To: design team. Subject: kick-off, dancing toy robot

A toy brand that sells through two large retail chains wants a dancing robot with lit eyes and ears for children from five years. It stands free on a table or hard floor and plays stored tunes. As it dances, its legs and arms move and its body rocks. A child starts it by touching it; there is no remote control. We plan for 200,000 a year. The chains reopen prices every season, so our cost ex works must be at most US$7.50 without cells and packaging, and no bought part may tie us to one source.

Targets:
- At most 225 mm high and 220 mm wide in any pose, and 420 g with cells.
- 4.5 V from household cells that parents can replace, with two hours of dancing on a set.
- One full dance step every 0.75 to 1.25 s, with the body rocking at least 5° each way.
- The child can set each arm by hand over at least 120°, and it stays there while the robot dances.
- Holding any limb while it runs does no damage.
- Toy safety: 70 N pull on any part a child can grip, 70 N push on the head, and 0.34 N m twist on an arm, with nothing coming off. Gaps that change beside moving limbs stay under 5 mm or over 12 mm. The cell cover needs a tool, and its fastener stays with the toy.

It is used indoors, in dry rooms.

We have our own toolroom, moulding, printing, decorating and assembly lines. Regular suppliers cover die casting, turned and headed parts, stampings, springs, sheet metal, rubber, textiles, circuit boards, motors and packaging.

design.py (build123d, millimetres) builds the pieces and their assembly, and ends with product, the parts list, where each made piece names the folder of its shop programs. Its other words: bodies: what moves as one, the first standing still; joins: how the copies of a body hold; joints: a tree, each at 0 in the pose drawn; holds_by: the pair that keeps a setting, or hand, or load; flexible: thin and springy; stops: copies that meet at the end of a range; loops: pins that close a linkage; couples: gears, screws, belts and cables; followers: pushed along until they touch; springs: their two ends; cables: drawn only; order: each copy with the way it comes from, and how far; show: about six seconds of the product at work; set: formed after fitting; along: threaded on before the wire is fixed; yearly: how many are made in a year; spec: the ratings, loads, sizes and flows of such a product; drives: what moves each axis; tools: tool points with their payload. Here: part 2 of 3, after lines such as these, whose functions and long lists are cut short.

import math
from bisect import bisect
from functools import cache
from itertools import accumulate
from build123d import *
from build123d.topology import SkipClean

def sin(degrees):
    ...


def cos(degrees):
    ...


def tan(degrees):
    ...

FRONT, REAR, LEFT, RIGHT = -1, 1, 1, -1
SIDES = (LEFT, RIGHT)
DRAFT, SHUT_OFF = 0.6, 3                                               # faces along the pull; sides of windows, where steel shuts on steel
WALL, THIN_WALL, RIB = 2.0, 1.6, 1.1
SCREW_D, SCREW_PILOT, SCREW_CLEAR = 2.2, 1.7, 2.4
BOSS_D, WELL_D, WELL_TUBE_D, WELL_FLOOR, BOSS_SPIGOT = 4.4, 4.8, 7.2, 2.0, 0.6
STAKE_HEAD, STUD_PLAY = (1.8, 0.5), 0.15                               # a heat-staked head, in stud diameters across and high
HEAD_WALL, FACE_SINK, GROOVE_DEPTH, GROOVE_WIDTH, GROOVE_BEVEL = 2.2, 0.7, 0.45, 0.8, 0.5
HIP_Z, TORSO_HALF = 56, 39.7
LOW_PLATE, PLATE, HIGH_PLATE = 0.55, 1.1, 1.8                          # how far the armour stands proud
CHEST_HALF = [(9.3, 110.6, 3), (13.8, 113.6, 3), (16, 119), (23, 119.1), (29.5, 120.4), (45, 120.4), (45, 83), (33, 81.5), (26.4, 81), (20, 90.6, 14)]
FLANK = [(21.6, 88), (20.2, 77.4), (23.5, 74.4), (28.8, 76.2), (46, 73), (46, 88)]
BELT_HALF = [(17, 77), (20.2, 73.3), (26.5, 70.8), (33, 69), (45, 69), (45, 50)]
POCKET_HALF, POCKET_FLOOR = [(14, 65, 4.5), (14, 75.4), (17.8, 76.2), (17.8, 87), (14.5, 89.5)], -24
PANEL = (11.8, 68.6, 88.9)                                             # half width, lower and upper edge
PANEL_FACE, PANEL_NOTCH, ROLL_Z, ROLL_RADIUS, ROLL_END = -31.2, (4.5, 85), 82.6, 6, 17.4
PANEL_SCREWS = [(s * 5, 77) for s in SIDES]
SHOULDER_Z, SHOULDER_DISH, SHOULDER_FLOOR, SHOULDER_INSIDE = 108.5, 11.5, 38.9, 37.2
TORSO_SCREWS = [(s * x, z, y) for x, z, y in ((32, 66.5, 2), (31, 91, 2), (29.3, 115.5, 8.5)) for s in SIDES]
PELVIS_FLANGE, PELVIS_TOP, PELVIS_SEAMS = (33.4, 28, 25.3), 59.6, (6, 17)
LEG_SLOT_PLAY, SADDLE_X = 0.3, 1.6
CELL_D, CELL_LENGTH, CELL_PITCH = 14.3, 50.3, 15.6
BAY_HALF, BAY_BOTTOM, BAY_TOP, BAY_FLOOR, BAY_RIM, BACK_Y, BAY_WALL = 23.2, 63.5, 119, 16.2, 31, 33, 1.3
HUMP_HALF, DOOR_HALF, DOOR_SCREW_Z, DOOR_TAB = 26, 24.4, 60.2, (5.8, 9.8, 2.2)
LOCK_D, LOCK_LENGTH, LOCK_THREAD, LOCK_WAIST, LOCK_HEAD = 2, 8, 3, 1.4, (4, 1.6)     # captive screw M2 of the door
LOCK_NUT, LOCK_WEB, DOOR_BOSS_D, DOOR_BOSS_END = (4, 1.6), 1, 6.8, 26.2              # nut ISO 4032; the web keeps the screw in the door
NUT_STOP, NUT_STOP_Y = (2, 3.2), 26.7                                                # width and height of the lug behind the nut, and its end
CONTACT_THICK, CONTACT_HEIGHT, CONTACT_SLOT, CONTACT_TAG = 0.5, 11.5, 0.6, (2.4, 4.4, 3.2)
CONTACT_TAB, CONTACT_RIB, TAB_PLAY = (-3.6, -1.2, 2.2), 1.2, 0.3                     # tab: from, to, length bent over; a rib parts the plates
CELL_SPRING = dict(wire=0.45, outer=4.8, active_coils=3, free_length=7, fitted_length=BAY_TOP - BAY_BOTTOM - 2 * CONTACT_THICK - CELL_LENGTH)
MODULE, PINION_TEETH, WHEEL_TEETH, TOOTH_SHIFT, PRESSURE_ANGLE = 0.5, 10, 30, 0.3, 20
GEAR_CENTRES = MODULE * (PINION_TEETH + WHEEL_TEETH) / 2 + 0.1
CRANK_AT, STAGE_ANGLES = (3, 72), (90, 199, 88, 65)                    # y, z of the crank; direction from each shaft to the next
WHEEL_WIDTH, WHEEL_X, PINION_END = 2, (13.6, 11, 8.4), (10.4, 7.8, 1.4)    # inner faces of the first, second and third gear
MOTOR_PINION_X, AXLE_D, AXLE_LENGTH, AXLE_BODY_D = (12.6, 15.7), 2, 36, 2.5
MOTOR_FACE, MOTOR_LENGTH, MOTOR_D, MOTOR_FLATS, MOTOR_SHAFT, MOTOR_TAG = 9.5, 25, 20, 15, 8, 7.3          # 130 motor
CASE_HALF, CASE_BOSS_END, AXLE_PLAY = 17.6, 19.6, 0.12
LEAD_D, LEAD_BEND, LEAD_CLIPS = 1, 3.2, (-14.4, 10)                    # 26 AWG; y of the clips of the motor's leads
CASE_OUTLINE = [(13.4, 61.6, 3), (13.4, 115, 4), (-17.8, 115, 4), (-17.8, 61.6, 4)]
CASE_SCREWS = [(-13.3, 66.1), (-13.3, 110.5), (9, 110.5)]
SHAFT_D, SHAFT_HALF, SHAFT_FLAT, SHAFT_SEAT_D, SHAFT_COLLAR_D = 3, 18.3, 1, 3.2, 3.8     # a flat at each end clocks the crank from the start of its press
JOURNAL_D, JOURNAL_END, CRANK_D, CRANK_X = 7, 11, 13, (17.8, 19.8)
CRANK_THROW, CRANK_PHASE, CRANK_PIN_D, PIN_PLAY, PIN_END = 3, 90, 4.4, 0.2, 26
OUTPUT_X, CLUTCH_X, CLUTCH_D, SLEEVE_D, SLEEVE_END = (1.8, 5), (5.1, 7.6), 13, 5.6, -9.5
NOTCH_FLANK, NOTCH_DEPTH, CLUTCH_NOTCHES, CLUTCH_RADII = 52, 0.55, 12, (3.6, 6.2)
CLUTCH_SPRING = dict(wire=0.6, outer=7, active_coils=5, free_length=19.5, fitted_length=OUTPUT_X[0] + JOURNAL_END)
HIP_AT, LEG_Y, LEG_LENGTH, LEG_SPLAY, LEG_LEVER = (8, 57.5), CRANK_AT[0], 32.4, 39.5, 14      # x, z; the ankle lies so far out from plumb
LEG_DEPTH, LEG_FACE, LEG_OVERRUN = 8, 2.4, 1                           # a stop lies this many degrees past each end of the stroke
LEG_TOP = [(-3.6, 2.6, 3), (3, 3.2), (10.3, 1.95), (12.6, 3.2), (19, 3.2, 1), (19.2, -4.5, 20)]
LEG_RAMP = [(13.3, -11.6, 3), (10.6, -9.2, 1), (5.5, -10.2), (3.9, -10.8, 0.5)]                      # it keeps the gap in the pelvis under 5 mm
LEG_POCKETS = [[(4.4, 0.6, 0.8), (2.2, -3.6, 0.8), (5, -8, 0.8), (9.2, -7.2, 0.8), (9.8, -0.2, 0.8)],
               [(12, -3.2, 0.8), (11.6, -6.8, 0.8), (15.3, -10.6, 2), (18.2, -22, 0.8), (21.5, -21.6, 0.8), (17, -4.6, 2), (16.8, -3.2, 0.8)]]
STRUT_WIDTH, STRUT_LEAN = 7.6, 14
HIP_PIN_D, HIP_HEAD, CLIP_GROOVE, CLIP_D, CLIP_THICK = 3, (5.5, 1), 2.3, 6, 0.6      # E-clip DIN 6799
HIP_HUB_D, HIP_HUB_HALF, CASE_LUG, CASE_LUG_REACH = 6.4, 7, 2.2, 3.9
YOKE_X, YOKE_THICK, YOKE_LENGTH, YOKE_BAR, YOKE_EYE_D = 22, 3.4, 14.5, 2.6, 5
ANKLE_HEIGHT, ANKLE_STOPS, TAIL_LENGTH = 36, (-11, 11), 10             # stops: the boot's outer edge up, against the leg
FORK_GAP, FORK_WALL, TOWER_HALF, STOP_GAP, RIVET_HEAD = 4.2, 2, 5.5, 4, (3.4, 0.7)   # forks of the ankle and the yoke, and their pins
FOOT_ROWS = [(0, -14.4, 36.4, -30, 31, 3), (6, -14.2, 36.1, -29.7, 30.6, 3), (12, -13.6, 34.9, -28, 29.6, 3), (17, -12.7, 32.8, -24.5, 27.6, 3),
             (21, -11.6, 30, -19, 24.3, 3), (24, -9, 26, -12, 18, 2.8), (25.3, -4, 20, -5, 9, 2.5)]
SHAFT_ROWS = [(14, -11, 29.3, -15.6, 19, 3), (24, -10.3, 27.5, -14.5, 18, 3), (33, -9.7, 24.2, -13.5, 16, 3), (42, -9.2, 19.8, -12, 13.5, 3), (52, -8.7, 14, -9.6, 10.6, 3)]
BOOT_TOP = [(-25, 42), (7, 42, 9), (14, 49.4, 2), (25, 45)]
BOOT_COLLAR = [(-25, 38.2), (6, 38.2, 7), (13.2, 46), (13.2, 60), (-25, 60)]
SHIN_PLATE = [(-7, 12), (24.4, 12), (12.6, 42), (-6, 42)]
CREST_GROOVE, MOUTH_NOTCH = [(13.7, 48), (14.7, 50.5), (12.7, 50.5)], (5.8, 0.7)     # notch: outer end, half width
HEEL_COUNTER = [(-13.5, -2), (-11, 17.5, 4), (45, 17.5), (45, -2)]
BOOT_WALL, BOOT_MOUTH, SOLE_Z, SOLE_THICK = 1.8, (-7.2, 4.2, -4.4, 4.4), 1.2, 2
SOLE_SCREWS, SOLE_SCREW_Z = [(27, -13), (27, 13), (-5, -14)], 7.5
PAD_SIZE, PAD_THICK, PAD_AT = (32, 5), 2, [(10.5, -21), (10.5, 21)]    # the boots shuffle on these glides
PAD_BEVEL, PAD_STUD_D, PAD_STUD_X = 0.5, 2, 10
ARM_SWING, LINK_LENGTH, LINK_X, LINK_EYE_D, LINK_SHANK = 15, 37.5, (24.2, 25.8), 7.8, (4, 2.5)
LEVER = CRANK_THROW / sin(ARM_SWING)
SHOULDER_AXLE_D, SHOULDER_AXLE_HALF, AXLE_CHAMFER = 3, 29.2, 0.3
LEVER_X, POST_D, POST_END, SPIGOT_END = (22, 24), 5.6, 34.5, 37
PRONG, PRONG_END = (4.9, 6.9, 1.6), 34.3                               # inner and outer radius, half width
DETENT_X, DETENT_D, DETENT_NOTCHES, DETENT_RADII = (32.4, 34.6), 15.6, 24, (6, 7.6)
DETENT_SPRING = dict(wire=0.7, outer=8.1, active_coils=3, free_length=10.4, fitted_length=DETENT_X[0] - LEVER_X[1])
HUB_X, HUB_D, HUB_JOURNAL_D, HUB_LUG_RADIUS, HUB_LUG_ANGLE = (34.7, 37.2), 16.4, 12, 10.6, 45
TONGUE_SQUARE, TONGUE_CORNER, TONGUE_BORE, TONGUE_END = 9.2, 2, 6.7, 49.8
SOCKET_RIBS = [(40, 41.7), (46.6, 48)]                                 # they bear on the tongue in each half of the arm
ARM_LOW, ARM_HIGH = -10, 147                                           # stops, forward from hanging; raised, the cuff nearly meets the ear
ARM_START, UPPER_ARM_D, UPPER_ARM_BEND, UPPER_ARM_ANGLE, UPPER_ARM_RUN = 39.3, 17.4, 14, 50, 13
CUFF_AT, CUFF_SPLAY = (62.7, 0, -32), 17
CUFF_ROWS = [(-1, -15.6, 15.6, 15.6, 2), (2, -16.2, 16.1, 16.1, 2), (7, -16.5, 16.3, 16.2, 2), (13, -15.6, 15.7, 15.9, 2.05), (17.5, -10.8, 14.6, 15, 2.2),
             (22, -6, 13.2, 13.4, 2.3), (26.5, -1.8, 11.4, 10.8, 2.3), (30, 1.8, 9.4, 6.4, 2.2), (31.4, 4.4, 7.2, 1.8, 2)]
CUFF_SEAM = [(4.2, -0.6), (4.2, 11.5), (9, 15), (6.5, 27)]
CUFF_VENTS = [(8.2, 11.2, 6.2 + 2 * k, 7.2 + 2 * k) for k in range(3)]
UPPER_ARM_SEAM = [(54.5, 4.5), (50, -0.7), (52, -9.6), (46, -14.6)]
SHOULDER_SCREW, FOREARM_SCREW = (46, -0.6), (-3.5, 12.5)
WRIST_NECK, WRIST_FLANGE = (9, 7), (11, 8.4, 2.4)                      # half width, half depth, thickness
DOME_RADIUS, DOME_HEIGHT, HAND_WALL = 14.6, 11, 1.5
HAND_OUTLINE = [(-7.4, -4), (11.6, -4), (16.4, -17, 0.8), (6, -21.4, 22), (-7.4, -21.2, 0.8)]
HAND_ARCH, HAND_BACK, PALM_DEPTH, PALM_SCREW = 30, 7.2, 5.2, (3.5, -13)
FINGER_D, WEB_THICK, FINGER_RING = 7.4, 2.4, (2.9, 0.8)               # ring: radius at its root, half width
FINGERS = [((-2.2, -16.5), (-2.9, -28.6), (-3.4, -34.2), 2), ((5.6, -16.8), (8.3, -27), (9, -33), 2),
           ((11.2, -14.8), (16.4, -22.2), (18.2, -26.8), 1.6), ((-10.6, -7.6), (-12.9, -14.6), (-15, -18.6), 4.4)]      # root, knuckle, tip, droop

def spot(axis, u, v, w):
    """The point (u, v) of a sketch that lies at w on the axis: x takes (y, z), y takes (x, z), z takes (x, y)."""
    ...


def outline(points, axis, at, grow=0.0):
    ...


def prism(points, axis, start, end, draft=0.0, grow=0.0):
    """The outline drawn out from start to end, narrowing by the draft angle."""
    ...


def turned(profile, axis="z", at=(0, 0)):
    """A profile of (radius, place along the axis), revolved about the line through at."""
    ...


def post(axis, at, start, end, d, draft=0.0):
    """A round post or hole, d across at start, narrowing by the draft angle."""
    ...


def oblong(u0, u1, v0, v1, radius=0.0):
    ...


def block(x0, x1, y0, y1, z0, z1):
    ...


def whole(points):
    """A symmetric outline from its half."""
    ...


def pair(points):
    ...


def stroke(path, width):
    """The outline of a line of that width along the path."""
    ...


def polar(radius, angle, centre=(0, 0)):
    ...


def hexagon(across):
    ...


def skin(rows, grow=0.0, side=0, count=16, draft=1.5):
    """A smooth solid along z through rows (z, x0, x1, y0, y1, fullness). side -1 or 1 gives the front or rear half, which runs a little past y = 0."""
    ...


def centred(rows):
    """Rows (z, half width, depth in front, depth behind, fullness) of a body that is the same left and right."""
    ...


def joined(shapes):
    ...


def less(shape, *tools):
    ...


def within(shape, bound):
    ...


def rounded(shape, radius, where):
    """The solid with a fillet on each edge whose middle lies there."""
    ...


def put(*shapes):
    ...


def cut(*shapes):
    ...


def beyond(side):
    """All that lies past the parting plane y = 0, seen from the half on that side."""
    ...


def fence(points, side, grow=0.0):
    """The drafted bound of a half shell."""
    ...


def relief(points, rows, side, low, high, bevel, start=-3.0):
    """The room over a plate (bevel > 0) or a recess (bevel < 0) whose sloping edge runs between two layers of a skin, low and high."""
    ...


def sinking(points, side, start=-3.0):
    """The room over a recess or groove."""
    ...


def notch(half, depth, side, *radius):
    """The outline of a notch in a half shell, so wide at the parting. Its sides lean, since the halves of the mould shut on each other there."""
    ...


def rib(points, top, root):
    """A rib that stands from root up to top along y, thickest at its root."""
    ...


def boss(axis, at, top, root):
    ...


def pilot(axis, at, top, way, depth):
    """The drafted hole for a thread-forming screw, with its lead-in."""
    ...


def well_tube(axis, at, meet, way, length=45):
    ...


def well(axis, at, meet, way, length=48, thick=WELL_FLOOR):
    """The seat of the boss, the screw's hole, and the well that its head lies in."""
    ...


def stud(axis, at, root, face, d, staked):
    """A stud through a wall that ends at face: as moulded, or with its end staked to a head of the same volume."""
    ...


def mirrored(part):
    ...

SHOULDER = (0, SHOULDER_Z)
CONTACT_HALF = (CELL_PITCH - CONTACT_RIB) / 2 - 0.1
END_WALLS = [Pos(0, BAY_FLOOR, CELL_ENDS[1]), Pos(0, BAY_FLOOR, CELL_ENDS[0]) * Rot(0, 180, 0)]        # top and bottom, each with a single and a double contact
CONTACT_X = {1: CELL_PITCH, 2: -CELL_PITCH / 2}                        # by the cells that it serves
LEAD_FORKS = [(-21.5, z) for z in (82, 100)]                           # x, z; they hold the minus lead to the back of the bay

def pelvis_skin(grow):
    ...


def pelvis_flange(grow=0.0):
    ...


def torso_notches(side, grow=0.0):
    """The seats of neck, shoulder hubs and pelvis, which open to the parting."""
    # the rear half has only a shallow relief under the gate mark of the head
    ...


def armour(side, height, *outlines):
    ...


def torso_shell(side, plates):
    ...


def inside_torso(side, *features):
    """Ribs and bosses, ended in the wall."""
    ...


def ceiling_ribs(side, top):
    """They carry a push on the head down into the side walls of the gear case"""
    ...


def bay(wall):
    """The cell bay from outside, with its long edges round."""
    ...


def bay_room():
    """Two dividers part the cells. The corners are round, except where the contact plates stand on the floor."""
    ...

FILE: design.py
def door_tab_slots():
    """The core forms the ledge of each door tab through the bay's end wall. It shuts on the cavity there, so the slot's sides and its lower face lean."""
    inner, outer, reach = DOOR_TAB
    tiers = [(BAY_RIM - depth, depth * tan(SHUT_OFF), depth * tan(DRAFT)) for depth in (0, BAY_RIM - BAY_FLOOR + 3)]
    slot = Solid.make_loft([outline(oblong(inner - 0.2 - lean, outer + 0.2 + lean, BAY_TOP - lean, BAY_TOP + reach + 0.4 + draft), "y", y) for y, lean, draft in tiers], ruled=True)
    return [slot, slot.mirror(Plane.YZ)]


def contact_tabs(cells):
    """From where to where each tab of a contact plate lies."""
    start, end, _ = CONTACT_TAB
    return [(start, end)] if cells == 1 else [(start - CELL_PITCH / 2, end - CELL_PITCH / 2), (CELL_PITCH / 2 - end, CELL_PITCH / 2 - start)]


def tag_slots():
    """The slots in the bay's floor for the tabs and the solder tags."""
    spans = [(CONTACT_X[cells] + a, CONTACT_X[cells] + b) for cells, more in ((1, [CONTACT_TAG[:2]]), (2, [])) for a, b in contact_tabs(cells) + more]
    return [wall * block(a - TAB_PLAY, b + TAB_PLAY, -4, 0.01, -0.1, CONTACT_THICK + 0.5) for wall in END_WALLS for a, b in spans]


def contact_seats():
    """On each end wall: the rib between the two plates, and the lips that they stand behind."""
    front = CONTACT_THICK - CONTACT_SLOT
    lips = [prism(oblong(x - 1.2, x + 1.2, front - 2, front), "y", -0.5, 3) for x in (s * x for x in (CELL_PITCH / 2, BAY_HALF - 0.4) for s in SIDES)]
    parting_rib = prism(oblong((CELL_PITCH - CONTACT_RIB) / 2, (CELL_PITCH + CONTACT_RIB) / 2, front - 1.3, CONTACT_THICK + 0.8), "y", -0.5, CONTACT_HEIGHT + 1.5, DRAFT)
    return [wall * seat for wall in END_WALLS for seat in (*lips, parting_rib)]


NUT_SEAT = BAY_RIM - 1.4


def nut_pocket():
    """The nut slides in along the bay's end wall, and is pressed into the last part."""
    across, floor = LOCK_NUT[0], NUT_SEAT
    corners = [(x, DOOR_SCREW_Z + z) for x, z in hexagon(across - 0.04)]
    return joined([prism(corners, "y", floor, floor - LOCK_NUT[1]), prism(corners, "y", floor - LOCK_NUT[1], BAY_FLOOR - BAY_WALL - 1, -DRAFT, 0.05)])


def arm_stops():
    """Two ribs on each side wall, which the lug of the shoulder hub meets."""
    stops = []
    for angle in (ARM_LOW - HUB_LUG_ANGLE, ARM_HIGH + HUB_LUG_ANGLE):
        near, far = ((-radius * sin(angle), SHOULDER_Z - radius * cos(angle)) for radius in (HUB_D / 2 + 0.4, HUB_LUG_RADIUS + 1))
        spread = math.copysign(0.3, far[1] - near[1])
        side = prism([near, far, (25, far[1] + spread), (25, near[1] - spread)], "x", -45, 45)
        stops += [within(rib(shape, 0, 26), side) for shape in pair(oblong(HUB_X[0] + 0.5, SHOULDER_INSIDE + 2, 90, 125))]
    return stops


def make_torso_rear():
    """Cell bay, arm stops and screw wells"""
    with BuildPart() as torso:
        back_plate = whole([point for point in CHEST_HALF if point[0] > 25])
        put(torso_shell(REAR, armour(REAR, PLATE, back_plate, whole(BELT_HALF[2:])) + armour(REAR, LOW_PLATE, *pair(FLANK))))
        put(inside_torso(REAR, bay(BAY_WALL)))
        put(ceiling_ribs(REAR, 5))
        put(block(-DOOR_HALF + 1.5, DOOR_HALF - 1.5, BAY_RIM - THIN_WALL, BAY_RIM + 0.5, HIP_Z + 1.5, BAY_BOTTOM - 0.8))
        put(inside_torso(REAR, *(well_tube("y", (x, z), y, 1) for x, z, y in TORSO_SCREWS), post("y", (0, DOOR_SCREW_Z), DOOR_BOSS_END, 40, DOOR_BOSS_D, -DRAFT)))
        put(*(rib(oblong(s * 10 - 1, s * 10 + 1, z - 4, z + 4), CASE_OUTLINE[0][0] - 0.1, BAY_FLOOR - 0.8) for s in SIDES for z in (72, 106)))
        cut(bay_room(), block(-DOOR_HALF - 0.15, DOOR_HALF + 0.15, BAY_RIM, 45, HIP_Z - 5, BAY_TOP + 0.1))
        # seats of the contact plates, and forks for the minus lead
        put(*contact_seats())
        put(*(post("y", (x + s * (LEAD_D + 1.5) / 2, z), BAY_FLOOR - 0.8, BAY_FLOOR - BAY_WALL - 1.8, 1.5, 1) for x, z in LEAD_FORKS for s in SIDES))
        cut(*door_tab_slots(), nut_pocket(), post("y", (0, DOOR_SCREW_Z), BAY_RIM + 1, DOOR_BOSS_END, SCREW_CLEAR))
        cut(*tag_slots())
        cut(*(well("y", (x, z), y, 1) for x, z, y in TORSO_SCREWS))
        cut(*(post("y", (x, z), y - 0.8, -1, BOSS_D + 0.6, -DRAFT) for x, z, y in TORSO_SCREWS))
        cut(*torso_notches(REAR))
        put(inside_torso(REAR, *arm_stops()))
    return torso.part


def panel_body(grow):
    half, low, high = PANEL
    side = [(POCKET_FLOOR + 6, low - 1), (PANEL_FACE + 1.4, low - 1), (PANEL_FACE, ROLL_Z - 1), (PANEL_FACE, high + 0.4, ROLL_RADIUS), (POCKET_FLOOR + 6, high + 0.4)]
    return within(prism(oblong(-half, half, low, high, 2.8), "y", POCKET_FLOOR - grow, -36, 2, grow), prism(side, "x", -20, 20, grow=grow))


def roll_pockets(grow=0.0):
    return [prism(pocket, "y", POCKET_FLOOR + 0.1, POCKET_FLOOR - 3 - grow, 8, grow) for pocket in pair(oblong(PANEL[0] + 1, ROLL_END - 2.2, ROLL_Z - 2.8, ROLL_Z + 2.8, 0.8))]


def make_belly_panel():
    half, _, high = PANEL
    with BuildPart() as panel:
        put(panel_body(0))
        # a hinge-like roll on each side, and a notch between them
        roll = [(0, half - 1), (4.4, half - 1), (4.4, half + 1), (ROLL_RADIUS, half + 1.3), (ROLL_RADIUS, ROLL_END - 2.3), (4.4, ROLL_END - 0.4), (0, ROLL_END)]
        put(*(within(turned([(r, s * x) for r, x in roll], "x", (POCKET_FLOOR - 0.4, ROLL_Z)), block(-30, 30, -40, POCKET_FLOOR, 60, 100)) for s in SIDES))
        cut(less(prism(oblong(-PANEL_NOTCH[0], PANEL_NOTCH[0], PANEL_NOTCH[1], high + 3, 1), "y", POCKET_FLOOR - 1, -36, -1), post("x", (POCKET_FLOOR - 0.4, ROLL_Z), -8, 8, 2 * ROLL_RADIUS - 0.2)))
        cut(panel_body(-WALL), *roll_pockets())
        # bosses for two screws from inside the torso
        put(*(boss("y", at, POCKET_FLOOR, PANEL_FACE + 1.6) for at in PANEL_SCREWS))
        cut(*(pilot("y", at, POCKET_FLOOR, -1, 5.1) for at in PANEL_SCREWS))
    return panel.part


def leg_slots():
    """The inner end of each slot is bevelled to the leg's ramp, and is its stop."""
    front, rear = (LEG_Y + side * (LEG_DEPTH / 2 + LEG_SLOT_PLAY) for side in (FRONT, REAR))
    ramp = [swung(corner[:2], leg_swing(-90) - LEG_OVERRUN) for corner in LEG_RAMP[:3]]
    slot = [(40, 40), (ramp[0][0], 40), *ramp, (ramp[-1][0], PELVIS_TOP + 1), (40, PELVIS_TOP + 1)]
    return [prism(shape, "y", front, rear) for shape in pair(slot)]


def make_pelvis():
    with BuildPart() as pelvis:
        put(within(pelvis_skin(0), block(-50, 50, -50, 50, 40, PELVIS_TOP - 0.5)))
        put(pelvis_flange())
        cut(pelvis_skin(-1.8))
        seams = [block(s * x - GROOVE_WIDTH / 2, s * x + GROOVE_WIDTH / 2, -40, 40, 40, HIP_Z - 0.5) for x in PELVIS_SEAMS for s in SIDES]
        cut(*(less(seam, pelvis_skin(-GROOVE_DEPTH)) for seam in seams))
        cut(*leg_slots())
        # saddles under the lugs of the gear case
        saddles = pair(oblong(SADDLE_X, SADDLE_X + RIB, LEG_Y - HIP_HUB_HALF - 4, LEG_Y + HIP_HUB_HALF + 4))
        put(*(within(prism(saddle, "z", HIP_AT[1] - CASE_LUG_REACH + 0.05, 41, -DRAFT), pelvis_skin(-1)) for saddle in saddles))
        # a lug reaches into the pocket of the door's nut, so that a push on the screw leaves the nut within its reach
        width, height = NUT_STOP
        put(prism(oblong(-width / 2, width / 2, PELVIS_FLANGE[2] - WALL, NUT_STOP_Y, 0.3), "z", DOOR_SCREW_Z - height / 2, DOOR_SCREW_Z + height / 2, DRAFT))
    return pelvis.part


LOCK_SEAT = BAY_RIM + LOCK_THREAD + 0.2 + LOCK_WEB


def make_cell_door():
    """Two tabs at the top and one captive screw at the bottom"""
    inner, outer, reach = DOOR_TAB
    with BuildPart() as door:
        with BuildSketch(Plane.XZ.offset(-BAY_RIM)):
            add(Face(outline([(-DOOR_HALF, HIP_Z + 0.6, 3), (DOOR_HALF, HIP_Z + 0.6, 3), (DOOR_HALF, BAY_TOP - 0.1), (-DOOR_HALF, BAY_TOP - 0.1)], "z", 0)))
        extrude(amount=BACK_Y - BAY_RIM, dir=(0, 1, 0))
        # the screw cuts its way through the web once; undone, its thread lies in the boss, clear of the torso
        rim, head = LOCK_SEAT + LOCK_HEAD[1], LOCK_HEAD[0] / 2 + 0.3
        put(post("y", (0, DOOR_SCREW_Z), BACK_Y - 0.5, rim, DOOR_BOSS_D + 0.2, 2))
        cut(turned([(0, BAY_RIM), (SCREW_CLEAR / 2 + 0.3, BAY_RIM), (SCREW_CLEAR / 2, LOCK_SEAT - LOCK_WEB), (LOCK_WAIST / 2 + 0.15, LOCK_SEAT - LOCK_WEB),
                    (LOCK_WAIST / 2 + 0.15, LOCK_SEAT), (head - 0.1, LOCK_SEAT), (head, rim), (0, rim)], "y", (0, DOOR_SCREW_Z)))
        tab = [(BAY_RIM + 0.5, BAY_TOP - 4), (BAY_RIM - 1.6, BAY_TOP - 3.6), (BAY_RIM - 1.6, BAY_TOP + reach), (BAY_RIM - 0.5, BAY_TOP + reach), (BAY_RIM - 0.1, BAY_TOP + reach - 0.5),
               (BAY_RIM - 0.1, BAY_TOP - 0.1), (BAY_RIM + 0.5, BAY_TOP - 0.1)]
        put(*(prism(tab, "x", s * inner, s * outer) for s in SIDES))
        cut(*(prism(oblong(-8, 8, z, z + 1.2, 0.5), "y", BACK_Y - 0.4, BACK_Y + 1) for z in (68, 71, 74)))
    return door.part


def contact_outline(cells, tab_length):
    """The flat of a contact plate that serves one cell and has a solder tag, or joins two."""
    right = CONTACT_HALF + (cells - 1) * CELL_PITCH / 2
    tabs = [(a, b, tab_length) for a, b in contact_tabs(cells)] + ([CONTACT_TAG] if cells == 1 else [])
    edge = [corner for a, b, length in tabs for corner in ((a, 0, 0.25), (a, -length, 0.3), (b, -length, 0.3), (b, 0, 0.25))]
    return [(-right, 0, 0.4), *edge, (right, 0, 0.4), (right, CONTACT_HEIGHT, 1.5), (-right, CONTACT_HEIGHT, 1.5)]


TAB_BLANK = BAY_WALL + CONTACT_THICK + CONTACT_TAB[2]


def contact(cells, bent):
    """Its tabs pass through the bay's floor, and are bent over behind it."""
    behind = -BAY_WALL - CONTACT_THICK
    with BuildPart() as plate:
        with BuildSketch():
            add(Face(outline(contact_outline(cells, -behind if bent else TAB_BLANK), "z", 0)))
        extrude(amount=CONTACT_THICK, dir=(0, 0, 1))
        if bent:
            put(*(block(a, b, behind, -BAY_WALL, -CONTACT_TAB[2], CONTACT_THICK) for a, b in contact_tabs(cells)))
    return plate.part


def make_single_contact(bent=True):
    return contact(1, bent)


def make_double_contact(bent=True):
    return contact(2, bent)


def coil(spring):
    with BuildPart() as tube:
        with BuildSketch():
            Circle(spring["outer"] / 2)
            Circle(spring["outer"] / 2 - spring["wire"], mode=Mode.SUBTRACT)
        extrude(amount=spring["fitted_length"])
    return tube.part


def make_cell_spring():
    return coil(CELL_SPRING)


# ---------------------------------------------------------------- gearbox and linkage

SHAFTS = list(accumulate(STAGE_ANGLES, lambda at, angle: polar(GEAR_CENTRES, angle, at), initial=CRANK_AT))     # crank, third, second and first gear, motor
GEARS_AT, MOTOR_AT = SHAFTS[3:0:-1], SHAFTS[4]
CASE_LUGS = [tuple(sorted(LEG_Y + side * (HIP_HUB_HALF + 0.1 + y) for y in (0, CASE_LUG))) for side in (FRONT, REAR)]
PRESS, KNURL_PRESS = 0.06, 0.03                                        # under a knurl in acetal, and in ABS


def toothed(teeth, shift, start, end):
    """An involute spur gear about z, with a tooth on +x."""
    pitch = MODULE * teeth / 2
    base, tip, root = pitch * cos(PRESSURE_ANGLE), pitch + MODULE * (1 + shift), pitch - MODULE * (1.25 - shift)

    def half_angle(radius):
        roll = math.acos(min(base / radius, 1))
        thickness = (math.pi / 2 + 2 * shift * tan(PRESSURE_ANGLE)) / teeth
        return math.degrees(thickness + tan(PRESSURE_ANGLE) - math.radians(PRESSURE_ANGLE) - math.tan(roll) + roll)

    radii, edges = [root + (tip - root) * k / 5 for k in range(6)], []
    for k in range(teeth):
        at = lambda radius, way, tooth=k: Vector(*polar(radius, 360 * tooth / teeth + way * half_angle(radius)), start)
        edges += [Edge.make_spline([at(r, -1) for r in radii]), Edge.make_line(at(tip, -1), at(tip, 1)),
                  Edge.make_spline([at(r, 1) for r in reversed(radii)]), Edge.make_line(at(root, 1), at(root, -1, k + 1))]
    return Solid.extrude(Face(Wire(edges)), Vector(0, 0, end - start))


def bore(d, start, end, lead=0.3):
    """A hole along z with a lead-in at each end."""
    return turned([(0, start), (d / 2 + lead, start), (d / 2, start + lead), (d / 2, end - lead), (d / 2 + lead, end), (0, end)])


def vees(count, radii, face, way, inset=0.0):
    """Radial V prisms round z, whose crests lie off the face toward way."""
    half = (NOTCH_DEPTH + 0.15) * tan(NOTCH_FLANK)
    vee = [(-half, face - way * 0.15), (half, face - way * 0.15), (0, face + way * NOTCH_DEPTH)]
    if inset:
        vee[2:] = [(s * 0.08 * tan(NOTCH_FLANK), face + way * (NOTCH_DEPTH - 0.08)) for s in SIDES]
    ray = prism(vee, "x", radii[0] + inset, radii[1] - inset)
    return [Rot(0, 0, 360 * k / count) * ray for k in range(count)]


def make_motor_pinion():
    with BuildPart() as pinion:
        put(toothed(PINION_TEETH, TOOTH_SHIFT, *MOTOR_PINION_X))
        cut(bore(AXLE_D - PRESS, *MOTOR_PINION_X, 0.2))
    return pinion.part

def compound_gear(stage):
    length = WHEEL_X[stage] - PINION_END[stage]
    with BuildPart() as gear:
        put(toothed(WHEEL_TEETH, -TOOTH_SHIFT, 0, WHEEL_WIDTH))
        put(toothed(PINION_TEETH, TOOTH_SHIFT, -length, 0))
        cut(bore(AXLE_D - PRESS, -length, WHEEL_WIDTH, 0.12))
    return gear.part


def make_compound_gear():
    return compound_gear(0)


def make_long_gear():
    return compound_gear(2)


def make_output_gear():
    with BuildPart() as gear:
        put(toothed(WHEEL_TEETH, -TOOTH_SHIFT, *OUTPUT_X))
        cut(bore(SLEEVE_D + PIN_PLAY, *OUTPUT_X, 0.15), *vees(CLUTCH_NOTCHES, CLUTCH_RADII, OUTPUT_X[1], -1))
    return gear.part


def make_clutch_disc():
    with BuildPart() as disc:
        sleeve = SLEEVE_D / 2
        put(turned([(0, SLEEVE_END), (sleeve - 0.4, SLEEVE_END), (sleeve - 0.15, SLEEVE_END + 0.3), (sleeve, CLUTCH_X[0]), (CLUTCH_D / 2, CLUTCH_X[0]), (CLUTCH_D / 2, CLUTCH_X[1]), (0, CLUTCH_X[1])]))
        put(*vees(4, CLUTCH_RADII, OUTPUT_X[1], -1, 0.2))
        cut(bore(SHAFT_SEAT_D - PRESS, 0, CLUTCH_X[1], 0.2), post("z", (0, 0), 0, SLEEVE_END, SHAFT_SEAT_D - PRESS + 0.4))
    return disc.part


def make_clutch_spring():
    return coil(CLUTCH_SPRING)


SHAFT_PROFILE = [(0, -SHAFT_HALF), (SHAFT_D / 2 - 0.3, -SHAFT_HALF), (SHAFT_D / 2, 0.5 - SHAFT_HALF), (SHAFT_D / 2, -0.3), (SHAFT_SEAT_D / 2, 0), (SHAFT_SEAT_D / 2, CLUTCH_X[1]),
                 (SHAFT_COLLAR_D / 2, CLUTCH_X[1]), (SHAFT_COLLAR_D / 2, JOURNAL_END), (SHAFT_D / 2, JOURNAL_END), (SHAFT_D / 2, SHAFT_HALF - 0.5), (SHAFT_D / 2 - 0.3, SHAFT_HALF), (0, SHAFT_HALF)]
FLAT_WAYS = {LEFT: 180, RIGHT: 180 + CRANK_PHASE}                      # each flat faces away from its crank pin


def beside_flat(way, grow=0.0):
    """The outline of what a flat that faces that way takes off the shaft."""
    return [polar(across, way + 90, polar(out, way)) for out, across in ((SHAFT_FLAT + grow, -3), (3, -3), (3, 3), (SHAFT_FLAT + grow, 3))]


def make_crank_shaft():
    """The clutch disc is pressed up to the collar, and each crank to the end of its flat."""
    with BuildPart() as shaft:
        put(spindle(SHAFT_PROFILE))
        cut(*(prism(beside_flat(FLAT_WAYS[s]), "z", s * JOURNAL_END, s * (SHAFT_HALF + 1)) for s in SIDES))
    return shaft.part


def crank_pin(at, root, end=PIN_END):
    radius = CRANK_PIN_D / 2
    return turned([(0, root), (radius, root), (radius - 0.05, end - 0.3), (radius - 0.35, end), (0, end)], "z", at)


def make_crank():
    journal = JOURNAL_D / 2
    with BuildPart() as crank:
        put(turned([(0, JOURNAL_END), (journal - 0.2, JOURNAL_END), (journal - 0.06, JOURNAL_END + 0.3), (journal, CRANK_X[0]), (CRANK_D / 2, CRANK_X[0]), (CRANK_D / 2, CRANK_X[1]), (0, CRANK_X[1])]))
        put(crank_pin((CRANK_THROW, 0), CRANK_X[1] - 0.5))
        seat = (SHAFT_D - PRESS) / 2
        hole = turned([(0, JOURNAL_END), (seat + 0.3, JOURNAL_END), (seat, JOURNAL_END + 0.3), (seat, SHAFT_HALF + 0.2), (0, SHAFT_HALF + 0.2)])
        cut(less(hole, prism(beside_flat(FLAT_WAYS[LEFT]), "z", JOURNAL_END - 1, CRANK_X[1])), pilot("z", (CRANK_THROW, 0), PIN_END, -1, 6.5))
    return crank.part


def motor_section(deep, mouth, d, flats):
    """A drafted pocket with the motor's section."""
    slab = prism(oblong(-30, 30, MOTOR_AT[1] - flats / 2, MOTOR_AT[1] + flats / 2), "x", deep, mouth, -DRAFT)
    return within(post("x", MOTOR_AT, deep, mouth, d, -DRAFT), slab)


def hip_hole(side):
    return post("y", (side * HIP_AT[0], HIP_AT[1]), CASE_LUGS[0][0] - 1, 60, HIP_PIN_D + 0.1)


def case_hollow(side):
    """The room in a half of the gear case, round its screw tubes and the crank's bearing. Its corners are round by half the wall."""
    wall = CASE_HALF - THIN_WALL
    tubes = [post("x", at, 0, side * (wall + 0.5), WELL_TUBE_D, -DRAFT) for at in CASE_SCREWS]
    bearing = post("x", CRANK_AT, side * (wall - 2), side * (wall + 0.5), JOURNAL_D + 3, -DRAFT)
    room = less(prism(CASE_OUTLINE, "x", 0, side * wall, DRAFT, -THIN_WALL), *tubes, bearing)
    return rounded(room, THIN_WALL / 2, lambda p: abs(p.X) > wall - 0.1)


def gear_case(side):
    """One half of the gear case, on the robot's left or right."""
    wall, y, z = CASE_HALF - THIN_WALL, *MOTOR_AT
    with BuildPart() as case:
        put(rounded(prism(CASE_OUTLINE, "x", 0, side * CASE_HALF, DRAFT), THIN_WALL, lambda p: abs(p.X) > wall))
        # two lugs for the hip pin
        reach, foot, root = HIP_AT[0] + CASE_LUG_REACH, HIP_AT[1] - CASE_LUG_REACH, CASE_OUTLINE[0][1] + 1.2
        lug = prism([(side * x, *rest) for x, *rest in ((0, foot), (reach, foot + 0.15, 3.5), (reach + 1, root), (0, root))], "y", -30, 30)
        put(*(within(prism(oblong(*span, foot - 1, root + 1), "x", 0, side * CASE_HALF, DRAFT), lug) for span in CASE_LUGS))
        cut(hip_hole(side))
        cut(case_hollow(side))
        # the motor's cradle, relieved for the gears and axles
        cradle = prism(oblong(y - 11.4, y + 11.4, z - 8.9, z + 8.9, 6.5), "x", side * 3, side * (wall + 0.5), -DRAFT)
        stop = MOTOR_FACE + 0.1 if side == LEFT else MOTOR_FACE - MOTOR_LENGTH - 0.05
        cradle = less(cradle, motor_section(stop, 0, MOTOR_D + 0.1, MOTOR_FLATS + 0.1), motor_section(side * 20, 0, MOTOR_D - 2.8, MOTOR_FLATS - 0.3))
        reliefs = [post("x", at, side * 20, 0, 17.4 if side == LEFT else 5, -DRAFT) for at in GEARS_AT]
        put(less(cradle, *reliefs, prism(oblong(-2.4, 2.4, z, SHOULDER_Z + 3), "x", side * 20, 0, -DRAFT)))
        # greased bearings and pin bosses; the fastest axle rubs at 0.2 m/s under 0.15 MPa
        put(*(post("x", at, side * wall, side * CASE_BOSS_END, d, 2) for at, d in (*((at, 5) for at in GEARS_AT), (SHOULDER, 6.6))))
        holes = [(CRANK_AT, JOURNAL_D + PIN_PLAY), (SHOULDER, SHOULDER_AXLE_D + AXLE_PLAY)]
        cut(*(post("x", at, side * 12, side * 22, d) for at, d in holes))
        seat, end = (AXLE_D + AXLE_PLAY) / 2, AXLE_LENGTH / 2 + 0.15
        cut(*(turned([(0, side * (wall - 0.1)), (seat + 0.4, side * (wall - 0.1)), (seat, side * (wall + 0.3)), (seat, side * end), (0, side * end)], "x", at) for at in GEARS_AT))
        # three screws go in from the left
        if side == LEFT:
            cut(post("x", MOTOR_AT, wall - 1, CASE_HALF + 1, AXLE_D + 1), *(well("x", at, BOSS_SPIGOT, 1, 20) for at in CASE_SCREWS))
        else:
            put(*(boss("x", at, BOSS_SPIGOT, -1) for at in CASE_SCREWS))
            cut(*(pilot("x", at, BOSS_SPIGOT, -1, 9) for at in CASE_SCREWS), *(post("x", at, -8, -20, WELL_D - 0.2, -DRAFT) for at in CASE_SCREWS))
            cut(post("x", MOTOR_AT, -14, -20, 10.3), prism(oblong(y - MOTOR_TAG - 1.6, y + MOTOR_TAG + 1.6, z - 1.6, z + 1.6, 0.8), "x", -14, -20))
            # forks that hold the motor's leads to the case
            put(*(post("x", (at, z + s * (LEAD_D + 1.7) / 2), -wall - 0.5, -CASE_HALF - 1.6, 1.6) for at in LEAD_CLIPS for s in SIDES))
    return case.part


def make_gear_case_left():
    return gear_case(LEFT)


def make_gear_case_right():
    return gear_case(RIGHT)


HIP_HALF = HIP_HUB_HALF + 0.1 + CASE_LUG
HIP_GROOVE = (-HIP_HALF - CLIP_THICK - 0.05, -HIP_HALF)
HIP_TIP, HIP_CROWN = HIP_GROOVE[0] - 1.3, HIP_HALF + HIP_HEAD[1]
HIP_PROFILE = [(0, HIP_TIP), (HIP_PIN_D / 2 - 0.4, HIP_TIP), (HIP_PIN_D / 2, HIP_TIP + 0.5), (HIP_PIN_D / 2, HIP_HALF), (HIP_HEAD[0] / 2, HIP_HALF),
               (HIP_HEAD[0] / 2, HIP_CROWN - 0.3), (HIP_HEAD[0] / 2 - 0.3, HIP_CROWN), (0, HIP_CROWN)]


def spindle(profile):
    """A solid of revolution about z, from a profile of (radius, z)."""
    with BuildPart() as piece:
        with BuildSketch(Plane.XZ):
            add(Face(outline(profile, "z", 0)))
        revolve(axis=Axis.Z)
    return piece.part


def make_hip_pin():
    """It runs through the lugs of the gear case and the leg's hub, between its head and an E-clip."""
    with BuildPart() as pin:
        put(spindle(HIP_PROFILE))
        cut(turned(oblong(CLIP_GROOVE / 2, HIP_PIN_D, *HIP_GROOVE)))
    return pin.part


def axle_profile(stage):
    """The gear is pressed on a knurl, up to the shoulder of the axle's body."""
    radius, body, half, journal = AXLE_D / 2, AXLE_BODY_D / 2, AXLE_LENGTH / 2, CASE_HALF - THIN_WALL - 1
    return [(0, -half), (radius - 0.3, -half), (radius, 0.3 - half), (radius, -journal), (body, 0.6 - journal), (body, PINION_END[stage]), (radius, PINION_END[stage]),
            (radius, half - 0.3), (radius - 0.3, half), (0, half)]


def make_first_axle():
    return spindle(axle_profile(0))


def make_second_axle():
    return spindle(axle_profile(1))


def make_third_axle():
    return spindle(axle_profile(2))


def make_shoulder_axle():
    with BuildPart() as axle:
        Cylinder(SHOULDER_AXLE_D / 2, 2 * SHOULDER_AXLE_HALF, align=(Align.CENTER, Align.CENTER, Align.MIN))
        chamfer(axle.edges().filter_by(GeomType.CIRCLE), AXLE_CHAMFER)
    return axle.part


def make_arm_link():
    with BuildPart() as link:
        with BuildSketch():
            with Locations((LINK_LENGTH / 2, 0)):
                Rectangle(LINK_LENGTH, LINK_SHANK[0])
            with Locations((0, 0), (LINK_LENGTH, 0)):
                Circle(LINK_EYE_D / 2)
                Circle((CRANK_PIN_D + PIN_PLAY) / 2, mode=Mode.SUBTRACT)
        extrude(amount=LINK_X[1] - LINK_X[0])
        # thicker between the screw heads, against buckling
        with Locations((LINK_LENGTH / 2, 0)):
            Box(LINK_LENGTH - LINK_EYE_D - 1, *LINK_SHANK, align=(Align.CENTER, Align.CENTER, Align.MIN))
    return link.part


def make_rocker():
    """The lever lies along x. Two prongs turn the detent, and the hub is screwed on the end of the post."""
    inner, outer, half = PRONG
    with BuildPart() as rocker:
        with BuildSketch(Plane.XY.offset(LEVER_X[0])):
            Circle(outer + 0.5)
            SlotCenterPoint((LEVER / 2, 0), (LEVER, 0), LINK_EYE_D - 0.8)
        extrude(amount=LEVER_X[1] - LEVER_X[0])
        put(post("z", (0, 0), LEVER_X[0], CASE_BOSS_END, 6.4, 1), post("z", (LEVER, 0), LEVER_X[0], LEVER_X[0] - 1.4, BOSS_D, 1))
        put(post("z", (0, 0), POST_END, LEVER_X[1], POST_D, -DRAFT), crank_pin((0, 0), POST_END, SPIGOT_END), crank_pin((LEVER, 0), LEVER_X[1] - 0.5))
        put(*(prism(prong, "z", PRONG_END, LEVER_X[1], -DRAFT) for prong in pair(oblong(inner, outer, -half, half, 0.5))))
        seat, floor = (SHOULDER_AXLE_D + 0.15) / 2, SHOULDER_AXLE_HALF + 0.3
        cut(turned([(0, CASE_BOSS_END), (seat + 0.4, CASE_BOSS_END), (seat + 0.08, CASE_BOSS_END + 0.3), (seat - 0.02, floor), (0, floor)]))
        cut(pilot("z", (LEVER, 0), PIN_END, -1, 8), pilot("z", (0, 0), SPIGOT_END, -1, 6))
    return rocker.part


def make_detent():
    inner, _, half = PRONG
    with BuildPart() as detent:
        put(post("z", (0, 0), *DETENT_X, DETENT_D))
        put(*(Rot(0, 0, 45) * tooth for tooth in vees(4, DETENT_RADII, HUB_X[0], 1, 0.2)))
        cut(bore(POST_D + PIN_PLAY, *DETENT_X), *(prism(slot, "z", DETENT_X[0] - 1, HUB_X[0]) for slot in pair(oblong(inner - 0.3, DETENT_D, -half - 0.1, half + 0.1))))
    return detent.part


def make_detent_spring():
    return coil(DETENT_SPRING)


def tongue_section():
    half = TONGUE_SQUARE / 2
    return oblong(-half, half, -half, half, TONGUE_CORNER)


def tongue_hole(end):
    """The boss of the arm's screw passes through it."""
    return post("y", (-SHOULDER_SCREW[1], SHOULDER_SCREW[0]), -TONGUE_SQUARE, end, BOSS_D + 0.3)


def make_shoulder_hub():
    """The arm points along x. The square tongue is hollow, for the screw that keeps the hub on the rocker."""
    with BuildPart() as hub:
        with BuildSketch(Plane.XY.offset(HUB_X[0])):
            Circle(HUB_LUG_RADIUS)
            Polygon((0, 0), polar(20, -HUB_LUG_ANGLE), polar(20, HUB_LUG_ANGLE), align=None, mode=Mode.INTERSECT)
            Circle(HUB_D / 2)
        extrude(amount=HUB_X[1] - HUB_X[0])
        put(post("z", (0, 0), HUB_X[1], ARM_START, HUB_JOURNAL_D))
        put(prism(tongue_section(), "z", ARM_START, TONGUE_END, DRAFT, 0.07))
        cut(*vees(DETENT_NOTCHES, DETENT_RADII, HUB_X[0], 1), tongue_hole(TONGUE_SQUARE))
        cut(bore(CRANK_PIN_D + PIN_PLAY, HUB_X[0], SPIGOT_END, 0.2), post("z", (0, 0), SPIGOT_END, TONGUE_END + 1, TONGUE_BORE, -0.52))
        # its end follows the bend of the arm
        cut(prism([(-1.4, TONGUE_END + 0.5), (-6, TONGUE_END + 0.5), (-6, TONGUE_END - 4.6)], "y", -10, 10))
    return hub.part


# ---------------------------------------------------------------- legs and boots

ANKLE = polar(LEG_LENGTH, LEG_SPLAY - 90)                              # from the hip
PAD_EDGE = PAD_SIZE[0] / 2 - PAD_BEVEL - PAD_AT[0][0]
FORK_HALF = FORK_GAP + FORK_WALL


def heading(start, end):
    return math.degrees(math.atan2(end[1] - start[1], end[0] - start[0]))


def lever_angle(pivot, lever, link, pin):
    """The heading of a lever whose end is tied to the pin by a link."""
    span = math.dist(pivot, pin)
    return heading(pivot, pin) - math.degrees(math.acos((span**2 + lever**2 - link**2) / (2 * span * lever)))


def leg_swing(turn):
    """How far a leg stands out from mid-stroke when its crank pin stands at that angle."""
    return lever_angle(HIP_AT, LEG_LEVER, YOKE_LENGTH, (YOKE_X, CRANK_AT[1] + CRANK_THROW * sin(turn)))


def swung(at, swing):
    """Where a point of the left leg lies in the body."""
    return polar(math.hypot(*at), heading((0, 0), at) + swing, HIP_AT)


def strut_outline():
    """The leg seen from the front. Each corner of its tail meets a stop of the sole."""
    x, z = ANKLE
    tail = [(x + way * STOP_GAP * cos(roll) + TAIL_LENGTH * sin(roll), z + way * STOP_GAP * sin(roll) - TAIL_LENGTH * cos(roll)) for way, roll in zip((1, -1), ANKLE_STOPS)]
    outer, inner = ((*polar(way * STRUT_WIDTH / 2, STRUT_LEAN, ANKLE), 6) for way in (1, -1))
    return [*LEG_TOP, outer, *tail, inner, *LEG_RAMP]


def strut_pockets(grow=0.0):
    """The leg is smooth in front, and hollow from behind."""
    x, z = ANKLE
    tail = [(x - 1.6, z - 2.8, 0.5), (x - 0.8, z - 7.8, 0.5), (x + 0.8, z - 7.8, 0.5), (x + 1.6, z - 2.8, 0.5)]
    return [prism(pocket, "y", LEG_DEPTH / 2 + 0.1, LEG_FACE - LEG_DEPTH / 2 - grow, 1, grow) for pocket in (*LEG_POCKETS, tail)]


@cache
def make_leg_strut_left():
    with BuildPart() as strut:
        put(*(prism(strut_outline(), "y", 0, side * LEG_DEPTH / 2, DRAFT) for side in (FRONT, REAR)))
        put(*(post("y", (0, 0), 0, side * HIP_HUB_HALF, HIP_HUB_D, DRAFT) for side in (FRONT, REAR)))
        cut(*strut_pockets())
        holes = (((0, 0), HIP_PIN_D, HIP_HUB_HALF), ((LEG_LEVER, 0), AXLE_D, LEG_DEPTH / 2), (ANKLE, AXLE_D, LEG_DEPTH / 2))
        cut(*(Pos(x, 0, z) * Rot(90, 0, 0) * bore(d + 0.15, -half, half) for (x, z), d, half in holes))
    return strut.part


def make_leg_strut_right():
    return mirrored(make_leg_strut_left())


FORK_PIN_PROFILE = [(0, -FORK_HALF), (AXLE_D / 2 - 0.4, -FORK_HALF), (AXLE_D / 2, 0.6 - FORK_HALF), (AXLE_D / 2, FORK_HALF), (RIVET_HEAD[0] / 2, FORK_HALF),
                    (RIVET_HEAD[0] / 2, FORK_HALF + RIVET_HEAD[1] - 0.2), (RIVET_HEAD[0] / 2 - 0.2, FORK_HALF + RIVET_HEAD[1]), (0, FORK_HALF + RIVET_HEAD[1])]


def make_ankle_pin():
    """Pointed, and knurled under its head. The yokes have the same pin"""
    return spindle(FORK_PIN_PROFILE)


def fork_hole(at, press, end):
    """The pin slips into the front cheek of a fork, and is pressed into the rear one up to its head."""
    seat, mouth = (AXLE_D - press) / 2, AXLE_D / 2 + 0.25
    return [post("y", at, -FORK_HALF - 1, -FORK_GAP + 0.5, AXLE_D + 0.1),
            turned([(0, FORK_GAP - 0.5), (seat, FORK_GAP - 0.5), (seat, FORK_HALF - 0.3), (mouth, FORK_HALF), (mouth, end), (0, end)], "y", at)]


def make_leg_yoke():
    """The crank pin runs in its slot, and its fork is pinned on the leg"""
    slot, half = (CRANK_PIN_D + PIN_PLAY) / 2, YOKE_THICK / 2
    run, bridge = CRANK_THROW + slot + 0.3, LEG_TOP[-2][1] + 1.8
    with BuildPart() as yoke:
        with BuildSketch(Plane.YZ):
            with Locations((0, YOKE_LENGTH)):
                RectangleRounded(2 * (run + YOKE_BAR), 2 * (slot + YOKE_BAR), slot + YOKE_BAR - 0.1)
            Rectangle(2 * FORK_HALF, YOKE_LENGTH, align=(Align.CENTER, Align.MIN))
            with Locations((0, YOKE_LENGTH)):
                SlotOverall(2 * run, 2 * slot, mode=Mode.SUBTRACT)
        extrude(amount=half, both=True)
        put(post("y", (0, 0), -FORK_HALF, FORK_HALF, YOKE_EYE_D))
        cut(prism(oblong(-FORK_GAP, FORK_GAP, -YOKE_EYE_D, bridge, 0.5), "x", -YOKE_EYE_D, YOKE_EYE_D))
        cut(*fork_hole((0, 0), PRESS, FORK_HALF + 1))
    return yoke.part


@cache
def foot_skin(grow):
    return skin(FOOT_ROWS, grow, count=12)


@cache
def shaft_skin(grow):
    return skin(SHAFT_ROWS, grow, count=8)


def boot_body(grow):
    top = prism([*BOOT_TOP, (45, 20), (45, -5), (-25, -5)], "y", -50, 50, grow=grow)
    return joined([foot_skin(grow), within(shaft_skin(grow), top)])


def heel_hole(end):
    return post("y", (0, ANKLE_HEIGHT), 8, end, RIVET_HEAD[0] + 0.6, -DRAFT)


@cache
def make_boot_left():
    with BuildPart() as boot:
        put(boot_body(0))
        # shin plate, heel counter, and the step of the collar with its groove over the crest
        put(within(shaft_skin(0.8), prism(SHIN_PLATE, "y", -3, -30)), within(foot_skin(1.2), prism(HEEL_COUNTER, "x", -30, 50)))
        cut(less(prism(BOOT_COLLAR, "y", -30, 30), shaft_skin(-0.7)))
        cut(prism(CREST_GROOVE, "y", -30, 30))
        cut(boot_body(-BOOT_WALL))
        cut(block(-50, 60, -50, 50, -10, SOLE_Z), prism(oblong(*BOOT_MOUTH, 0.6), "z", ANKLE_HEIGHT, 55))
        cut(prism(oblong(0, MOUTH_NOTCH[0], -MOUTH_NOTCH[1], MOUTH_NOTCH[1]), "z", ANKLE_HEIGHT, 55))
        # bosses for the sole, and the hole that the ankle pin is pressed in through
        put(*(within(boss("z", at, SOLE_SCREW_Z, 30), foot_skin(-0.9)) for at in SOLE_SCREWS))
        cut(*(pilot("z", at, SOLE_SCREW_Z, 1, 8) for at in SOLE_SCREWS), heel_hole(30))
    return boot.part


def make_boot_right():
    return mirrored(make_boot_left())


def pad_outline(at=(0, 0)):
    return oblong(at[0] - PAD_SIZE[0] / 2, at[0] + PAD_SIZE[0] / 2, at[1] - PAD_SIZE[1] / 2, at[1] + PAD_SIZE[1] / 2, 2)


@cache
def make_sole_left():
    """A plate with the braced ankle tower, whose side walls are the two stops"""
    top, stop_z, crown = SOLE_Z + SOLE_THICK, ANKLE_HEIGHT - TAIL_LENGTH, ANKLE_HEIGHT + 3.2
    with BuildPart() as sole:
        put(within(foot_skin(-BOOT_WALL - 0.15), block(-50, 60, -50, 50, SOLE_Z, top)))
        put(prism(oblong(-TOWER_HALF, TOWER_HALF, -FORK_HALF, FORK_HALF), "z", crown, top - 0.5, -0.5))
        put(*(prism(oblong(TOWER_HALF, 22, y - 0.6, y + 0.6), "z", top + 4, top - 0.5, -DRAFT) for y in (-3, 3)))
        # braces take the pressing of the pin
        brace_top = ANKLE_HEIGHT - 3
        brace = prism(whole([(FORK_HALF + 1, brace_top), (12, top + 14), (17, top - 1)]), "x", -10, 10)
        put(*(within(prism(oblong(1.9, 1.9 + RIB, *sorted((s * (FORK_GAP + 1), s * 17))), "z", brace_top, top - 0.5, -DRAFT), brace) for s in (FRONT, REAR)))
        put(*(well_tube("z", at, SOLE_SCREW_Z, -1, SOLE_SCREW_Z - top + 0.5) for at in SOLE_SCREWS))
        # all that stands on the plate has a round root
        plate = sole.faces().filter_by(Plane.XY).sort_by(SortBy.AREA)[-2]
        fillet([edge for root in plate.inner_wires() for edge in root.edges()], SOLE_THICK / 2)
        # the fork, and the tower's hollow, whose corners are round below the leg's tail
        cut(prism(oblong(-9, 9, -FORK_GAP, FORK_GAP), "z", crown, stop_z + 2, 0.5))
        under_tail = stop_z - 1.5
        gap = FORK_GAP - (crown - under_tail) * tan(0.5)
        hollow = oblong(-STOP_GAP, STOP_GAP, -gap, gap)
        cut(prism(hollow, "z", under_tail, stop_z + 2, -0.5))
        cut(rounded(prism(hollow, "z", under_tail, top, 0.5), SOLE_THICK / 2, lambda p: p.Z < under_tail - 1))
        cut(*(prism([(s * 2, crown + 0.1), (s * 6, crown + 0.1), (s * 6, crown - 4)], "y", -8, 8) for s in SIDES))
        cut(*(well("z", at, SOLE_SCREW_Z, -1, 10) for at in SOLE_SCREWS), *fork_hole((0, ANKLE_HEIGHT), KNURL_PRESS, 8))
        cut(*(prism(pad_outline(at), "z", 0, PAD_THICK, grow=0.15) for at in PAD_AT))
        cut(*(post("z", (x + s * PAD_STUD_X, y), 0, top + 1, PAD_STUD_D + STUD_PLAY) for x, y in PAD_AT for s in SIDES))
    return sole.part


def make_sole_right():
    return mirrored(make_sole_left())


def make_sole_pad(staked=True):
    with BuildPart() as pad:
        with BuildSketch():
            add(Face(outline(pad_outline(), "z", 0)))
        extrude(amount=PAD_THICK, dir=(0, 0, 1))
        chamfer(pad.edges().group_by(Axis.Z)[0], PAD_BEVEL)
        put(*(stud("z", (s * PAD_STUD_X, 0), PAD_THICK - 0.5, SOLE_Z + SOLE_THICK, PAD_STUD_D, staked) for s in SIDES))
    return pad.part


# ---------------------------------------------------------------- arms and hands

CUFF = Pos(CUFF_AT) * Rot(0, -CUFF_SPLAY, 0)
FOREARM_SCREW_AT = tuple((CUFF * Pos(FOREARM_SCREW[0], 0, FOREARM_SCREW[1])).position)[::2]
ARM_SCREWS = [(*SHOULDER_SCREW, TONGUE_SQUARE / 2 + 0.1, 1.4), (*FOREARM_SCREW_AT, 0, WELL_FLOOR)]      # x, z, y where the well ends, thickness of its floor
CUFF_BOUND = oblong(-30, 30, 0, 40)
CUFF_SECTIONS = [(z, x0, x1, -depth, depth, n) for z, x0, x1, depth, n in CUFF_ROWS]


@cache
def cuff_skin(grow, side):
    return skin(CUFF_SECTIONS, grow, side, 16)


@cache
def upper_arm(grow):
    """A round tube that leaves the shoulder level and bends down into the forearm."""
    centre, start = (ARM_START, -UPPER_ARM_BEND), Vector(ARM_START, 0, 0)
    middle, end = (Vector(x, 0, z) for x, z in (polar(UPPER_ARM_BEND, 90 - UPPER_ARM_ANGLE * k, centre) for k in (0.5, 1)))
    path = Wire([Edge.make_three_point_arc(start, middle, end), Edge.make_line(end, end + Vector(cos(UPPER_ARM_ANGLE), 0, -sin(UPPER_ARM_ANGLE)) * (UPPER_ARM_RUN + grow))])
    tube = Solid.sweep(Face(Wire.make_circle(UPPER_ARM_D / 2 + grow, Plane(start, x_dir=(0, 0.6, -0.8), z_dir=(1, 0, 0)))), path)
    face = ARM_START + 0.03 - grow
    return within(tube, prism([(face + 20 * tan(DRAFT), -20), (100, -20), (100, 20), (face + 20 * tan(DRAFT), 20), (face, 0)], "z", -50, 20))


def arm_body(grow, side):
    return joined([CUFF * within(cuff_skin(grow, side), fence(CUFF_BOUND, side, grow)), upper_arm(grow)])


def arm_notches(side, grow=0.0):
    """The seats of the hub's tongue and of the hand's neck, which open to the parting."""
    tongue = prism(tongue_section(), "x", ARM_START - 30, SOCKET_RIBS[0][1] + 0.1, grow=0.12 + grow)
    return [tongue, CUFF * prism(notch(*WRIST_NECK, side), "z", -30, 3, grow=0.1 + grow)]


@cache
def arm_half(side):
    """The left arm's front or rear half."""
    with BuildPart() as arm:
        put(arm_body(0, side))
        marks = [stroke(CUFF_SEAM, GROOVE_WIDTH), *(oblong(*vent) for vent in CUFF_VENTS)]
        cut(*(CUFF * less(relief(mark, CUFF_SECTIONS, side, -0.4, 0, -GROOVE_BEVEL, 3), cuff_skin(-0.4, side)) for mark in marks))
        cut(less(less(sinking(stroke(UPPER_ARM_SEAM, GROOVE_WIDTH), side, 2), upper_arm(-0.35)), CUFF * cuff_skin(0.3, side)))
        cut(arm_body(-THIN_WALL, side))
        cut(beyond(side))
        midwall = arm_body(-0.8, side)
        (x, z, meet, _), (fore_x, fore_z, *_) = ARM_SCREWS
        # the socket of the hub's tongue
        socket = prism(tongue_section(), "x", ARM_START - 1, TONGUE_END, grow=0.12)
        put(*(less(within(rib(oblong(*span, -14, 10), 0, side * 10), upper_arm(-0.8)), socket) for span in SOCKET_RIBS))
        cut(*arm_notches(side))
        if side == FRONT:
            put(within(boss("y", (x, z), meet, -20), midwall), within(boss("y", (fore_x, fore_z), 0, -20), midwall))
            cut(pilot("y", (x, z), meet, -1, 9.5), pilot("y", (fore_x, fore_z), 0, -1, 9))
        else:
            put(within(post("y", (x, z), meet, 20, WELL_TUBE_D, -DRAFT), midwall), within(well_tube("y", (fore_x, fore_z), 0, 1), midwall))
            cut(*(well("y", (x, z), y, 1, thick=floor) for x, z, y, floor in ARM_SCREWS))
    return arm.part


def make_arm_front_left():
    return arm_half(FRONT)


def make_arm_rear_left():
    return arm_half(REAR)


def make_arm_front_right():
    return mirrored(arm_half(FRONT))


def make_arm_rear_right():
    return mirrored(arm_half(REAR))


def capsule(start, end, d_start, d_end):
    """A finger joint with round ends, between the centres of those ends."""
    length, a, b = (end - start).length, d_start / 2, d_end / 2
    tips = [((0, 0, -a), (a * sin(45), 0, -a * cos(45)), (a, 0, 0)), ((b, 0, length), (b * sin(45), 0, length + b * cos(45)), (0, 0, length + b))]
    lines = [((a, 0, 0), (b, 0, length)), ((0, 0, length + b), (0, 0, -a))]
    joint = Solid.revolve(Face(Wire([edge for tip, line in zip(tips, lines) for edge in (Edge.make_three_point_arc(*tip), Edge.make_line(*line))])), 360, Axis.Z)
    return joint.moved(Location(Plane(start, x_dir=Vector(0, 1, 0).cross(end - start), z_dir=end - start)) * Rot(0, 0, 40))

def finger_roots(grow):
    """The first joint of each finger, and the stem that ties the thumb to the web."""
    roots = [capsule(spot("y", *root, 0), spot("y", *knuckle, 0) - (spot("y", *knuckle, 0) - spot("y", *root, 0)).normalized() * 2, FINGER_D - 1.2 + 2 * grow, FINGER_D + 0.3 + 2 * grow)
             for root, knuckle, _, _ in FINGERS]
    thumb = FINGERS[-1][0]
    return [*roots, capsule(Vector(thumb[0] - 0.6, 0, thumb[1] - 3), Vector(-3, 0, thumb[1] - 3.6), 4.8 + 2 * grow, 4.7 + 2 * grow)]


def finger_seats(grow):
    """The room of the fingers in the hand. The two outer ones share a seat."""
    (a, a_knuckle, *_), (b, b_knuckle, *_) = FINGERS[1:3]
    between = [(spot("y", *p, 0) + spot("y", *q, 0)) / 2 for p, q in ((a, b), (a_knuckle, b_knuckle))]
    return [*finger_roots(grow), capsule(*between, 4 + 2 * grow, 4.2 + 2 * grow)]


def hand_body(grow, side):
    rows = [(-DOME_HEIGHT * sin(angle), *[DOME_RADIUS * cos(angle)] * 3, 2) for angle in (84, 72, 56, 38, 18, -8)]
    dome = within(skin(centred(rows), grow, side, 10), fence(oblong(-30, 30, -30, -0.1), side, grow))
    plate = prism(HAND_OUTLINE, "y", side * (0.2 * grow - 0.5), side * (10 if side == FRONT else PALM_DEPTH + grow), 2, grow)
    if side == FRONT:
        plate = within(plate, post("z", (PALM_SCREW[0], HAND_ARCH - HAND_BACK), -30, 5, 2 * (HAND_ARCH + grow)))
    return joined([dome, plate])


def wrist_bore(side, grow=0.0):
    return prism(notch(*WRIST_NECK, side, 2), "z", -3, 30, grow=grow - HAND_WALL)
